**Hand-over after the customer visit: needle-nose pliers with a side cutter**

The customer supplies electricians and maintenance mechanics. They reach into boxes, hold small parts, bend loops in wire and trim it, all with one tool. Plan for 200,000 a year.

**Size**
- At most 240 mm long and 320 g.
- Shut, the point must enter a 4 mm square gap. The slim nose must reach at least 50 mm beyond the joint.
- The head, joint included, must be at most 30 mm wide and 15 mm thick.
- The tips must open at least 50 mm.
- The shut handles must span at most 60 mm.

**Work**
- A normal squeeze is 300 N, centred about 100 mm behind the joint. It must give at least 350 N at the tips.
- The same squeeze must cut 12 AWG solid copper (2.05 mm) anywhere along the cutting edges. Wire down to 0.5 mm must also part cleanly.
- Edges should last 20,000 cuts in that copper.
- A hard squeeze is 500 N, sometimes on hard wire. Nothing may break or stay bent.
- The tips may rock sideways by 0.5 mm in all.

**Handling**
- One hand opens and closes the tool, often gloved. It travels in a crowded pouch and must not snag or spread there.
- The handles must be kind to the palm, survive knocks on concrete and never work loose.
- Expect damp vans and oily hands. No insulation rating is wanted.

**Maker**
A general hand-tool firm: sheet and plastics work, casting, machining, forging, heat treatment, grinding and plating, with suppliers of bar, wire, springs, bearings and fasteners.

# The design

## What the squeeze has to do

1. **Three load cases.** I measure everything from the pivot, with the hand 100 mm behind it.
   - Tip grip: 350 N from 300 N allows a nose of at most 300 × 100 / 350 = 86 mm.
   - Copper cut: I estimate 900 N for 2.05 mm soft copper, still to be tested. The edges must then end within 300 × 100 / 900 = 33 mm.
   - Hard squeeze: a thin wire 12 mm ahead of the pivot loads the pivot with 500 × (1 + 100/12) = 4,670 N.

2. **One pair of crossed levers.** A compound linkage would multiply the force, but adds pivots and play. The copper needs a ratio of 3.0, and a plain lever gives 100/28 = 3.6 at the front of the knives. Cutters out in the nose, say at 60 mm, would give only 500 N, so the knives go next to the joint, from the disc to 28 mm.

3. **Length.** The nose ends at 70.5 mm, 58.7 mm beyond the joint disc. The grips end 147 mm behind the pivot, so a hand centred at 100 mm is fully supported. The total is 217.5 mm.

## A joint inside 12.7 mm

4. **Half-lapped discs.** Two full 12.7 mm levers laid side by side would make a 25.4 mm head, against 15 mm allowed. A box joint, with one lever threaded through the other, has three layers and must be closed round the inner lever. I cut each lever to 6.33 mm at the joint instead. Each 23.5 mm disc nests in a shoulder of the other lever with a 0.1 mm gap.

5. **A stepped rivet, not a screw.** A screw can work loose and needs a head to turn it by. The rivet is flush on both faces.
   - Its 9.97 mm journal runs in the lower lever's 10 mm bore.
   - Its shoulder seats on the upper lever's lap face, and its 7 mm tail is upset into a 90° countersink in that lever's outer face.
   - The journal is 4.87 mm long and the lower lever's seat 4.83 mm, so upsetting cannot clamp the joint solid. That leaves 0.04 mm of end play.
   - The tips rock 0.04 / (11.75 + 6.95) × 70.5 = 0.15 mm each way.
   - Less the bore's 0.3 mm chamfer, the bearing pressure is 4,670 / (9.97 × 4.53) = 103 MPa. The tail carries 4,670 / 38.5 = 121 MPa in shear.
   - That shear equals 121 × √3 = 210 MPa in tension, close to the yield of soft C10C. If the shoulder takes no bending, the tail bears another 4,670 × 2.3 / 33.7 = 319 MPa. Together they make √(319² + 210²) = 382 MPa, and about 1.9 times that, 726 MPa, at the root's 0.5 mm radius. The rivet is therefore 42CrMo4, with the tail left at 30 HRC to yield at about 800 MPa. A chamfer in the upper lever clears the radius.

6. **No spring or latch.** A spring would spread the tool in the pouch unless a latch held it. A finger pushes the grips apart instead, with about 26 mm between them at mid-grip. At 43° the necks meet the heels of the opposite jaws and stop the tool. A stop at 51° would part the tips by 61 mm, more than they need, and spread the grips to about 130 mm where the hand sits, against 120 mm now.

## Edges that meet, tips that meet first

7. **Wedges.** Each edge has a 45° inner and a 40° outer bevel, 85° together, with a 0.1 mm land. They meet edge to edge. A pocket with an 18.6 × 8 mm mouth gives the offcut room.

8. **Closing order.** The edges are set back by 0.03° about the pivot. When the tips touch, the edges stand 0.01 to 0.03 mm apart, and a light squeeze springs the nose until they meet. The plain faces ahead of them are relieved by 0.06 mm each, so they do not bottom first.

9. **Teeth.** There are 29 teeth at 0.8 mm pitch on the front 23 mm. They mesh with the other jaw's and have 0.18 mm radii. With 0.1 mm and the work at the very tip, the front roots might yield locally from about 450 N. The peak at a sharp notch falls roughly with the square root of its radius, so they should now hold to about 450 × √1.8 = 604 N, at the price of blunter teeth. The rear ones are relieved, so the tips grip first.

10. **Two lever forgings.** The levers face each other upside down. One common forging would put one edge near the front face and the other near the back, 11 mm apart. The pocket therefore opens beside the disc on the upper lever and beside the lap recess on the lower.

## Tough nose, hard knives

11. **Steel.** The levers are 42CrMo4 at 45 HRC, with a 56 HRC induction skin on the knives that ends 30 mm ahead of the pivot. On the lower lever it also covers the joint, which turns on the rivet. Hardening the whole nose could make it snap in an overload; left tough, it bends.

12. **Knife roots.** Hard wire pushed home stresses the corners where the jaws leave the joint. A round-floored slot runs past the upper lever's lap face. A 1.5 mm ball-ended relief parts the lower knife from its disc.

13. **Tangs.** They are 9.5 mm thick. At 44 mm behind the pivot the tang is 7.7 mm deep, and as a plain rectangle bears 500 × 56 / (9.5 × 7.7² / 6) = 298 MPa. With draft, round corners and the bend I estimate 470 MPa, against a yield of about 1,300 MPa. Where the neck leaves the disc, a 0.5 mm corner might yield locally at a full squeeze. The gap between the necks has room for 1.5 mm, which takes about 30% off the peak.

## Handles locked round the tang

14. **Two materials moulded on.** A dipped coat of 1.5 mm would leave a handle only 12.5 mm thick. Pressed-on sleeves suit a straight tang, and this one bends outwards and back. A hard PP core locks round the bend and takes knocks at the end and inside. A 1.5 mm TPE cushion covers the back, closes into a collar at the front and forms a thumb flare. The grip is 18 mm thick.

## Making at 200,000 a year

- **Levers:** drop-forge, trim, coin, quench and temper, then machine. Heat before cutting keeps furnace distortion out of the finished sizes, at the price of carbide tools and slower cuts. Forging asks for 5° of draft, 7° in the pocket, and round corners. Broaching the jaw face, teeth and rim asks for one outline through the full thickness. Induction-harden, then grind the side faces, lap face, bore and edges. Polish and oil the head; the shanks keep their dark forged skin.
- **Rivet:** cold-head 42CrMo4 wire, quench and temper to 30 HRC, induction-harden the head and journal, and grind.
- **Core:** injection-mould round the tang. Three pads cradle the tang's back and leave slots.
- **Cushion:** second shot over the core, ending at a step and filling the slots.
- **Bought in:** steel bar, wire, and PP and TPE granules. There are no bought components.

## Assembly

1. Mould a core, then a cushion, on each loose lever.
2. Lay the lower lever lap face up and oil it. Nest the upper lever on it.
3. Pick a rivet to suit the seat and push it in from below.
4. Spin the tail over, linish it flush and run the joint in with oil.
5. Dress the edges until they meet, make a test cut and oil the head.

## Check against the brief

| Target | Verdict |
| --- | --- |
| Length 240 mm, mass 320 g | Met: 217.5 mm, about 286 g |
| Point 4 mm, reach 50 mm | Met: about 3.3 mm, 58.7 mm |
| Head 30 × 15 mm | Met: 26.7 × 12.7 mm |
| Tips open 50 mm | Met: 2 × 70.5 × sin 21.5° = 51.7 mm |
| Shut handles 60 mm | Met: 51 mm |
| 350 N at the tips | Met: 300 × 100 / 70.5 = 426 N |
| Hold small parts, bend loops in wire | To be tested, with loops bent round the nose's rounded back |
| Cut 12 AWG at 300 N | 1,071 N at the worst place, against an estimated 900 N; to be tested |
| Part 0.5 mm wire; 20,000 cuts | To be tested |
| 500 N without breakage or set | Not met: with hard wire at the knives' root, a sharp corner is near its fatigue limit even at 300 N; to be changed, then tested; see below |
| Rock 0.5 mm | Met: 0.3 mm in all |
| One hand, gloved | Not met until small gloved hands show otherwise: fully open, the grips still span about 120 mm where the hand sits; see below |
| Pouch | To be tested; no spring spreads the tool, but nothing holds it shut either; if it spreads, the joint needs a light brake, such as a spring washer under the rivet's head |
| Palm comfort, knocks, secure handles | To be tested |
| Damp and oil | To be tested; the bright head relies on its oil film |

**Weak spots, and what must change**
- The roots of the teeth, the neck and the rivet's tail are sized by estimate and must be proved at 500 N. The tail must also spin over at 30 HRC without cracks.
- The ground corners between shoulder and lap face stay sharp. With hard wire at the knives' root, the upper one is near its fatigue limit even at 300 N. Both need radii, worked out to stay below yield at 500 N and below the fatigue limit; this costs chamfers on the mating edges. First samples need proof and endurance tests.

- The shut grips come within about 1.5 mm of each other at the front, where skin can be pinched. The tangs must spread sooner behind the neck, until a trial shows that a fold of gloved skin slips free.
- The open grips are still wide, at about 120 mm where the hand sits. At the index finger, 60 mm behind the pivot, where the shut grip's back is 21.9 mm from the centre line, they span 2 × (21.9 × cos 21.5° + 60 × sin 21.5°) = 85 mm. The stop can hardly come sooner, as 50 mm at the tips takes 2 × arcsin(25 / 70.5) = 41.5°. The grips cannot sit closer, as a gloved finger needs the 26 mm between them, so small gloved hands must show whether that reach will do.

The model that follows has neither the radii between shoulder and lap face nor the wider front gap yet. Both hold up its release, as does the reach of the open grips.

design.py (build123d, millimetres) builds the pieces and their assembly, and ends with product, the parts list, where each made piece names the folder of its shop programs. Its other words: bodies: what moves as one, the first standing still; joins: how the copies of a body hold; joints: a tree, each at 0 in the pose drawn; holds_by: the pair that keeps a setting, or hand, or load; stops: copies that meet at the end of a range; order: each copy with the way it comes from, and how far; show: about six seconds of the product at work; set: formed after fitting; yearly: how many are made in a year; spec: the ratings, loads, sizes and flows of such a product.

FILE: design.py
"""Long-nose side-cutting pliers. The pivot is the z axis, the nose points to +x, and each piece's mid-plane is z = 0."""
from functools import cache
from math import radians, tan

from build123d import *


# Joint
FACE = 12.7 / 2  # mid-plane to each side face
DISC_R = 11.75
SEAM = 0.1  # between a disc and the other lever's shoulder
LAP = 0.02  # mid-plane to each lap face: half the joint's end play
NECK_GAP, NECK_END = 1.4, -28  # the neck's inner face: from the centre line, and where it runs out
HEEL_ANGLE, NECK_ANGLE = 58, 245  # where jaw and neck end beside the other lever's disc
RIM_ANGLES = 78.7, 261.5  # centres of the rim's round ends, which stop the other lever
STOP_R, ROOT_R = 1.5, 1.5  # those ends and the neck's nose, and the corner between neck and rim
OPENING = 43  # degrees, which part the tips by 51.7

# Forging
DRAFT, INNER_DRAFT, FORGED_R = 5, 7, 2
STOCK, JAW_STOCK = 1, 1.8  # on the side faces, and on the jaw face at the parting
CHANNEL_W, CHANNEL_ANGLE = 17.5, 122  # the lap recess as forged
NECK = [(0, 0), (-23.5, -0.8), (-22, -7.8), (-7.3, -12.9), (0, -9.5)]
NECK_SLOPE = Plane(origin=(-21.5, -NECK_GAP, FACE), z_dir=(-1, -0.2, 1))  # from the side face down to the shank
NOSE = 70.5  # pivot to tip
# x, back, half thickness, radius of the back's corners
JAW = [(3, 12, 7, 1.5), (20, 9.8, 7, 2.1), (37, 7.8, 7.1, 3.6), (54, 5.3, 5.7, 4.3), (NOSE + STOCK, 1.4, 1.3, 1.1)]
CROWN = 6  # radius of the jaw's smooth back, in half widths between its corners
# x, inner edge, outer edge
TANG = [(-9, 1, 11.7), (-21, 0.7, 11.5), (-32, 2.6, 12), (-44, 6.6, 14.3), (-56, 10.6, 17.7), (-70, 13.5, 20.9),
        (-85, 15.1, 22.5), (-100, 14.5, 21.7), (-114, 12.9, 19.7), (-128, 12.6, 19.4), (-144, 14.3, 19.8)]
TANG_END, TANG_HALF = -143.5, 4.75
TANG_RADII = 2, 1.5  # outer and inner corners

# Cutter
POCKET_X, POCKET_L, POCKET_W = 21.2, 18.6, 8
POCKET_FLAT = 15  # length of the mouth's straight sides
MOUTH_DEPTH, MOUTH_ANGLE, MOUTH_R = 4.5, 25, 1
HOLLOW_L, HOLLOW_W, HOLLOW_R = 17.6, 7, 2.3  # the oval under the mouth, at the side face, and radius of its ends
FLOOR_Z, FLOOR_R = 4, 1  # beyond the mid-plane, on the side away from the mouth
THROAT_X, THROAT_D = 13.6, 4  # the pocket's rear end is milled round, so that a wire lies against the discs
HORN_X, HORN_Y, HORN_R = 11.5, 2.2, 1.5  # the round-floored slot that blunts the upper lever's shoulder beside the throat
HORN_Z = 1.2, -2.1  # centres of its ends; it runs on past the lap face and relieves the shoulder's corner
BALL_AT, BALL_D = (11.2, 0.2, 4.5), 1.5  # the ball-ended relief between the lower lever's disc and its knife, which ends nearly square
KNIFE_FROM, KNIFE_TO = 12, 28  # centres of the round ends of the groove behind the edge; the edge runs back to the disc
EDGE_Z, LAND = 5.5, 0.1  # the edge from the mid-plane, and its width
INNER_BEVEL = 2  # depth of the 45 degree groove behind the edge, and radius of its ends
OUTER_BEVEL = 40  # degrees

# Jaw face, behind the closing plane. The tips meet first; a light squeeze springs the nose until the edges meet; nothing else does
EDGE_SET = 0.03  # degrees about the pivot
RELIEF, TOOTH_RELIEF = 0.06, 0.12  # between knife and teeth, and at the rearmost tooth
TEETH, TOOTH_PITCH, TOOTH_R = 29, 0.8, 0.18  # 90 degree teeth, which mesh with those of the other jaw

# Rivet, flush with the side faces
BORE_D, SEAT_D, HEAD_H = 10, 14, 1.5
JOURNAL_D, HEAD_D = BORE_D - 0.03, SEAT_D - 0.1
HEAD_R = 0.3  # under the head, and the bore's chamfer that clears it
TAIL_D, UPSET_D = 7, 10
TAIL_R = 0.5  # at the tail's root, and the upper lever's chamfer that clears it

# Grip, from the thumb flare to the end: x and y of the inner edge, x and y of the outer edge, half thickness
GRIP = [(-33, 1.9, -29.8, 14.5, 7.8), (-33.7, 0.9, -30.4, 18, 8.7), (-35.3, 0.7, -33.8, 20.3, 9), (-37, 1.1, -36.4, 19, 9),
        (-39, 1.7, -38.7, 16.3, 9), (-42, 2.6, -42, 16.9, 9), (-48, 4.9, -48, 18.6, 9), (-57, 8.2, -57, 21.2, 9),
        (-70, 11.6, -70, 24.2, 9), (-85, 13.4, -85, 25.8, 9), (-100, 12.5, -100, 24.9, 9), (-114, 10.4, -114, 22.9, 9),
        (-126, 10, -126, 22.4, 9), (-135, 10.4, -135, 22.6, 9), (-141, 11.2, -141, 22.7, 8.3),
        (-144.7, 12.7, -144.7, 21.5, 6.2), (-146.6, 14.8, -146.6, 19.4, 3.2), (-147, 16.4, -147, 17.8, 1)]
FULLNESS = 0.76  # how far a section fills the corners of its box; an ellipse has 0.71
CUSHION = 1.5  # thickness
CORE = [(-35.5, 0.3, -35.5, 16.2, 9), *GRIP[5:-4]]  # the core lies one cushion inside these, without the flare
# The cushion's edge, along the back and round the thumb rest
BACK_EDGE = [(-130, 25), (-130, 22), (-127.5, 20), (-122, 18.8), (-113, 18.3), (-102, 19.1), (-89, 20.5), (-72.5, 21)]
THUMB_EDGE = [BACK_EDGE[-1], (-66, 17.8), (-59.5, 16.1), (-53, 15.7), (-49.8, 14.7), (-48.6, 12.3), (-50.5, 9), (-55, 5)]
STEP_LEAN = (-0.04, 0.025, 1)  # draft of the step at that edge
PADS = -56, -85, -114  # the first mould's pads cradle the tang's back here; the cushion fills their slots
PAD_W, PAD_BITE, PAD_DRAFT = 1.5, 1.3, 1
REST = max(row[-1] for row in GRIP)  # the tool lies on its grips


def polar(radius, angle):
    return Vector(radius, 0).rotate(Axis.Z, angle)


def forged_section(x, y0, y1, half, r0, r1, crown=0):
    """A section across x with draft to both sides of the parting, and round corners. crown: radius over the parting at y1."""
    lean = half * tan(radians(DRAFT))
    with BuildSketch() as section:
        Polygon((y0, 0), (y0 + lean, -half), (y1 - lean, -half), (y1, 0), (y1 - lean, half), (y0 + lean, half), align=None)
        for y, r in ((y0 + lean, r0), (y1 - lean, r1)):
            fillet([v for v in section.vertices() if abs(v.X - y) < 1e-6], r)
        if crown:
            fillet(section.vertices().sort_by(Axis.X)[-1], crown)
    return Plane.YZ.offset(x) * section.face()


@cache
def tang():
    with BuildPart() as part:
        loft([forged_section(x, -outer, -inner, TANG_HALF, *TANG_RADII) for x, inner, outer in TANG])
        for side in (1, -1):  # draft on its end
            split(bisect_by=Plane((TANG_END, 0, 0), z_dir=(1, 0, side * tan(radians(2 * DRAFT)))))
    return part.part


@cache
def forging():
    """The blank of both levers without its pocket: jaw at +y, tang at -y."""
    with BuildPart() as part:
        with BuildSketch() as joint:
            Circle(DISC_R + STOCK / 2)
            Polygon(*NECK, align=None)
            offset(amount=FACE * tan(radians(DRAFT)), kind=Kind.INTERSECTION)
            fillet(joint.vertices().sort_by_distance((0, 0, 0))[-3:], FORGED_R)
        extrude(amount=FACE + STOCK, taper=DRAFT)
        split(bisect_by=NECK_SLOPE, keep=Keep.BOTTOM)
        mirror(about=Plane.XY)
        loft([forged_section(x, -JAW_STOCK, back, half, STOCK, r, CROWN * (half - r)) for x, back, half, r in JAW])
        add(tang())
        with BuildSketch(Plane.YZ.rotated((0, 0, CHANNEL_ANGLE))) as channel:
            with Locations((0, -STOCK)):
                Trapezoid(CHANNEL_W, FACE + STOCK, 90 - INNER_DRAFT, align=(Align.CENTER, Align.MAX))
            fillet(channel.vertices().group_by(Axis.Y)[-1], FORGED_R)
        extrude(amount=2 * DISC_R, both=True, mode=Mode.SUBTRACT)
    return part.part


@cache
def pocket():
    """The forged pocket over the knives, with its mouth at +z."""
    half = [(POCKET_L / 2, 0), (POCKET_FLAT / 2, POCKET_W / 2), (-POCKET_FLAT / 2, POCKET_W / 2)]
    run, bulge = HOLLOW_L / 2 - HOLLOW_R, HOLLOW_W / 2 - HOLLOW_R
    with BuildPart() as room:
        with BuildSketch(Plane.XY.offset(FACE + STOCK)):
            Polygon(*half, *[(-x, -y) for x, y in half], align=None)
            offset(amount=STOCK * tan(radians(MOUTH_ANGLE)), kind=Kind.INTERSECTION)
        extrude(amount=-STOCK - MOUTH_DEPTH, taper=MOUTH_ANGLE)
        fillet(room.edges().group_by(Axis.Z)[1], MOUTH_R)
        with BuildSketch(Plane.XY.offset(FACE)):
            for y in (bulge, -bulge):
                SlotArc(Edge.make_three_point_arc((-run, 0), (0, y), (run, 0)), 2 * HOLLOW_R)
        extrude(amount=-FACE - FLOOR_Z, taper=INNER_DRAFT)
        fillet(room.faces().sort_by(Axis.Z)[0].edges(), FLOOR_R)
    return Pos(X=POCKET_X) * room.part


@cache
def knife_room():
    """Throat and both bevels of the knife, with the pocket's mouth at +z."""
    groove, outer = INNER_BEVEL - EDGE_Z, -EDGE_Z - LAND
    with BuildPart() as room:
        with BuildSketch(Plane.XY.offset(-FLOOR_Z)):
            with Locations((THROAT_X, 0)):
                Circle(THROAT_D / 2)
        extrude(amount=FLOOR_Z + FACE)
        # The inner bevel's cutter reaches the knife's root through the rim of the disc
        with BuildSketch(Plane.YZ.offset(KNIFE_FROM)) as half:
            Polygon((INNER_BEVEL, groove), (0, -EDGE_Z), (-DISC_R, -EDGE_Z), (-DISC_R, groove), align=None)
        end = revolve(axis=Axis((KNIFE_FROM, 0, groove), (0, 1, 0)))
        add(Pos(X=KNIFE_TO - KNIFE_FROM) * end)
        extrude(half.sketch + half.sketch.mirror(Plane.XY.offset(groove)), KNIFE_TO - KNIFE_FROM, dir=(1, 0, 0))
        with BuildSketch(Plane.YZ.offset(KNIFE_TO)):
            Polygon((0, outer), (0, -FACE), ((FACE + outer) / tan(radians(OUTER_BEVEL)), -FACE), align=None)
        extrude(amount=DISC_R - SEAM - KNIFE_TO)
    return room.part


def horn_room():
    """The slot across the upper lever's lap face, cut from the jaw face through the rim of the disc."""
    with BuildPart() as room:
        with BuildSketch(Plane.XZ.offset(-HORN_Y)):
            SlotArc(Edge.make_line(*[(HORN_X, z) for z in HORN_Z]), THROAT_D)
        extrude(amount=DISC_R)
        fillet(room.faces().sort_by(Axis.Y)[-1].edges(), HORN_R)
    return room.part


def lap_recess(stock=0):
    """Room for the other lever's disc, open to both sides between jaw and neck. stock: left on the shoulders."""
    far = -NECK_END
    heel, neck = polar(far, HEEL_ANGLE), polar(far, NECK_ANGLE)
    with BuildSketch() as sketch:
        Circle(DISC_R + SEAM - stock)
        Polygon((0, 0), heel, (-far, heel.Y), (-far, -NECK_GAP), (0, -NECK_GAP), align=None)
        Polygon((0, 0), neck, (far, neck.Y), (far, -STOCK / 2), (0, -STOCK / 2), align=None)
        fillet(sketch.vertices().sort_by_distance(polar(DISC_R, NECK_ANGLE))[0], STOP_R)
    return sketch.face()


def rim_room(angle, *corners):
    """The room beside the disc, from the rim's round end at that angle counterclockwise through these corners."""
    with BuildSketch() as sketch:
        Polygon((0, 0), polar(2 * DISC_R, angle), *corners, align=None)
        Circle(DISC_R, mode=Mode.SUBTRACT)
        with Locations(polar(DISC_R + STOP_R, angle)):
            Circle(STOP_R)
    return sketch.face()


def neck_room():
    """Clears the rim behind the pivot, and the neck's inner face."""
    with BuildSketch() as sketch:
        add(rim_room(RIM_ANGLES[0], (NECK_END, 2 * DISC_R), (NECK_END, -NECK_GAP), (0, -NECK_GAP)))
        fillet(sketch.vertices().sort_by_distance((-DISC_R, -NECK_GAP))[0], ROOT_R)
    return sketch.face()


def jaw_room(side, stock=0):
    """Clears the rim ahead of the pivot, the tip and the jaw face. side: shifts the teeth by half a pitch. stock: left on the edge."""
    end, half = NOSE + 2 * JAW_STOCK, TOOTH_PITCH / 2
    teeth = [(NOSE - (k + 0.5) * half, TOOTH_RELIEF * k / (2 * TEETH) + side * (-1)**k * half / 2) for k in range(2 * TEETH)]
    plain = [(NOSE - TEETH * TOOTH_PITCH, RELIEF), (KNIFE_TO, RELIEF)]
    edge = [(x, x * tan(radians(EDGE_SET)) - stock) for x in (KNIFE_TO, DISC_R / 2)]
    with BuildSketch() as sketch:
        add(rim_room(RIM_ANGLES[1], (end, -2 * DISC_R), (end, FACE), (NOSE, FACE), (NOSE, 0), *teeth, *plain, *edge))
        fillet([v for v in sketch.vertices() if teeth[-1][0] - TOOTH_R < v.X < NOSE - TOOTH_R], TOOTH_R)
    return sketch.face()


def pocket_side(room, side):
    return room if side > 0 else room.mirror(Plane.XY)


def lever_body(side):
    """Disc at +z, lap recess at -z. side: 1 if the pocket opens beside the disc, -1 beside the lap recess."""
    with BuildPart() as lever:
        add(forging())
        add(pocket_side(pocket(), side), mode=Mode.SUBTRACT)
        for plane in (Plane.XY.offset(FACE), Plane.YX.offset(FACE)):
            split(bisect_by=plane, keep=Keep.BOTTOM)
        extrude(Pos(Z=LAP) * lap_recess(), 2 * FACE, dir=(0, 0, -1), mode=Mode.SUBTRACT)
        for room in (neck_room(), jaw_room(side)):
            extrude(Pos(Z=-2 * FACE) * room, 4 * FACE, mode=Mode.SUBTRACT)
        add(pocket_side(knife_room(), side), mode=Mode.SUBTRACT)
    return lever.part


def make_upper_lever():
    with BuildPart() as lever:
        add(lever_body(1))
        add(horn_room(), mode=Mode.SUBTRACT)
        with Locations((0, 0, FACE)):
            CounterSinkHole(TAIL_D / 2, UPSET_D / 2, counter_sink_angle=90)
        # The chamfer at the lap face, as a full 45 degree cone that starts at the mid-plane
        cone = TAIL_D / 2 + TAIL_R + LAP
        Cone(cone, 0, cone, align=(Align.CENTER, Align.CENTER, Align.MIN), mode=Mode.SUBTRACT)
    return lever.part


def make_lower_lever():
    with BuildPart() as lever:
        add(lever_body(-1))
        # The throat opens into the lap recess
        with Locations((THROAT_X, 0, LAP)):
            Box(THROAT_D, THROAT_D, 2 * FACE, align=(Align.MAX, Align.CENTER, Align.MAX), mode=Mode.SUBTRACT)
        with Locations(BALL_AT):
            Sphere(BALL_D / 2, mode=Mode.SUBTRACT)
            Cylinder(BALL_D / 2, FACE, align=(Align.CENTER, Align.CENTER, Align.MIN), mode=Mode.SUBTRACT)
        with Locations((0, 0, FACE)):
            CounterBoreHole(BORE_D / 2, SEAT_D / 2, HEAD_H)
        chamfer([e for e in lever.edges(Select.LAST).filter_by(GeomType.CIRCLE) if e.radius == BORE_D / 2 and e.center().Z > FACE / 2], HEAD_R)
    return lever.part


def make_rivet():
    """The hard head and journal carry the lower lever; the shoulder and the softer, upset tail clamp the upper one."""
    neck = (JOURNAL_D / 2, HEAD_H - FACE)
    with BuildPart() as rivet:
        with BuildSketch(Plane.XZ) as half:
            Polygon((0, -FACE), (HEAD_D / 2, -FACE), (HEAD_D / 2, HEAD_H - FACE), neck, (JOURNAL_D / 2, LAP),
                    (TAIL_D / 2, LAP), (TAIL_D / 2, FACE - (UPSET_D - TAIL_D) / 2), (UPSET_D / 2, FACE), (0, FACE), align=None)
            fillet(half.vertices().sort_by_distance(neck)[0], HEAD_R)
            fillet(half.vertices().sort_by_distance((TAIL_D / 2, LAP))[0], TAIL_R)
        revolve(axis=Axis.Z)
    return rivet.part


def grip_section(x0, y0, x1, y1, half, inset):
    """A full oval that stands upright on the line from the inner to the outer edge."""
    inner, outer, f = Vector(x0, -y0), Vector(x1, -y1), FULLNESS
    across, up = (outer - inner) / 2 - (outer - inner).normalized() * inset, Vector(0, 0, half - inset)
    oval = [(f, -f), (0, -1), (-f, -f), (-1, 0), (-f, f), (0, 1), (f, f), (1, 0)]
    points = [(inner + outer) / 2 + across * u + up * v for u, v in oval]
    return Face(Wire(Edge.make_spline(points, periodic=True, parameters=list(range(9)))))


def grip_sections(rows, inset=0):
    """Two sections between each pair of rows, which eases the bends of the loft."""
    eased = [[p + (q - p) * t for p, q in zip(a, b)] for a, b in zip(rows, rows[1:]) for t in (0.25, 0.75)]
    return [grip_section(*row, inset) for row in (rows[0], *eased[1:-1], rows[-1])]


@cache
def grip_body():
    with BuildPart() as body:
        loft(grip_sections(GRIP))
    return body.part


@cache
def cushion_zone():
    """The room outside the core on the back and at the front of a grip."""
    with BuildPart() as zone:
        with BuildSketch():
            with BuildLine():
                back = Spline(*[(x, -y) for x, y in BACK_EDGE])
                thumb = Spline(*[(x, -y) for x, y in THUMB_EDGE])
                Polyline(thumb @ 1, (0, REST), (0, -4 * REST), back @ 0 - (0, REST), back @ 0)
            make_face()
        extrude(amount=2 * REST, dir=STEP_LEAN)
        loft(grip_sections(CORE, CUSHION), mode=Mode.SUBTRACT)
        with BuildSketch():
            with Locations(*[(x, PAD_BITE - outer) for x, _, outer in TANG if x in PADS]):
                Rectangle(PAD_W, REST, align=(Align.CENTER, Align.MAX))
        extrude(amount=REST, taper=-PAD_DRAFT)
        mirror(about=Plane.XY)
    return zone.part


def grip_shot(mode):
    """The grip's body less, or within, the cushion's zone; its halves meet at the parting."""
    with BuildPart() as shot:
        add(grip_body())
        add(cushion_zone(), mode=mode)
        split(bisect_by=Plane.XY)
        mirror(about=Plane.XY)
    return shot.part


def make_grip_core():
    """The hard first shot, moulded round the tang."""
    with BuildPart() as core:
        add(grip_shot(Mode.SUBTRACT))
        add(tang(), mode=Mode.SUBTRACT)
    return core.part


def make_grip_cushion():
    """The soft second shot, with the thumb flare."""
    with BuildPart() as cushion:
        add(grip_shot(Mode.INTERSECT))
        add(tang(), mode=Mode.SUBTRACT)
    return cushion.part


if __name__ == "__main__":
    core, cushion = make_grip_core(), make_grip_cushion()
    upper, lower = Location((0, 0, REST)), Location((0, 0, REST), (180, 0, 0))
    assembly = Compound(children=[
        upper * make_upper_lever(),  # Upper lever-1
        lower * make_lower_lever(),  # Lower lever-1
        upper * make_rivet(),  # Rivet-1
        upper * core,  # Grip core-1
        lower * core,  # Grip core-2
        upper * cushion,  # Grip cushion-1
        lower * cushion,  # Grip cushion-2
    ])

product = {
    "name": "Long-nose side-cutting pliers",
    "yearly": 200000,
    "pieces": {
        # The dark finish is the skin of forge and quench, which stays wherever the head is not ground or polished
        "Upper lever": {"folder": "upper_lever", "material": "alloy steel 42CrMo4", "finish": "polished steel", "inside": "blackened steel"},
        "Lower lever": {"folder": "lower_lever", "material": "alloy steel 42CrMo4", "finish": "polished steel", "inside": "blackened steel"},
        "Rivet": {"folder": "rivet", "material": "alloy steel 42CrMo4", "finish": "polished steel", "set": True},
        "Grip core": {"folder": "grip_core", "material": "PP", "finish": "black plastic"},
        "Grip cushion": {"folder": "grip_cushion", "material": "TPE", "finish": "#fbd82a plastic"},
    },
    "bodies": {
        "upper": ["Upper lever-1", "Rivet-1", "Grip core-1", "Grip cushion-1"],
        "lower": ["Lower lever-1", "Grip core-2", "Grip cushion-2"],
    },
    "joins": [
        ["Rivet-1", "Upper lever-1", "stake"],
        ["Grip core-1", "Upper lever-1", "overmould"],
        ["Grip core-2", "Lower lever-1", "overmould"],
        ["Grip cushion-1", "Grip core-1", "overmould"],
        ["Grip cushion-2", "Grip core-2", "overmould"],
    ],
    "joints": [{"name": "open", "type": "hinge", "on": "upper", "moves": "lower", "at": [0, 0, REST], "axis": [0, 0, -1],
                "range": [0, OPENING], "holds_by": "hand"}],
    "stops": [{"joint": "open", "at": at, "between": ["Upper lever-1", "Lower lever-1"]} for at in (0, OPENING)],
    "order": [
        # Both shots are moulded in place on each loose lever, in moulds that open along z
        {"group": "upper half", "steps": [{"put": ["Upper lever-1"]}, {"put": ["Grip core-1"], "from": [0, 0, 1], "travel": 20},
                                          {"put": ["Grip cushion-1"], "from": [0, 0, 1], "travel": 20}]},
        {"group": "lower half", "steps": [{"put": ["Lower lever-1"]}, {"put": ["Grip core-2"], "from": [0, 0, 1], "travel": 20},
                                          {"put": ["Grip cushion-2"], "from": [0, 0, 1], "travel": 20}]},
        {"put": ["@lower half"]},
        {"put": ["@upper half"], "from": [0, 0, 1], "travel": 20},
        # The rivet is picked to suit the lever's seat, spun over and linished flush; the joint is run in with oil and the edges are dressed to meet
        {"put": ["Rivet-1"], "from": [0, 0, -1], "travel": 20},
    ],
    "spec": {"size": [217.5, 51, None], "grams": 286, "loads": [{"joint": "open", "newtons": 500}]},  # a full squeeze
    "show": [
        {"move": {"open": OPENING}, "seconds": 1.8},
        {"move": {"open": 0}, "seconds": 1.6},
        {"move": {"open": 20}, "seconds": 1.4},
        {"move": {"open": 0}, "seconds": 1.2},
    ],
}
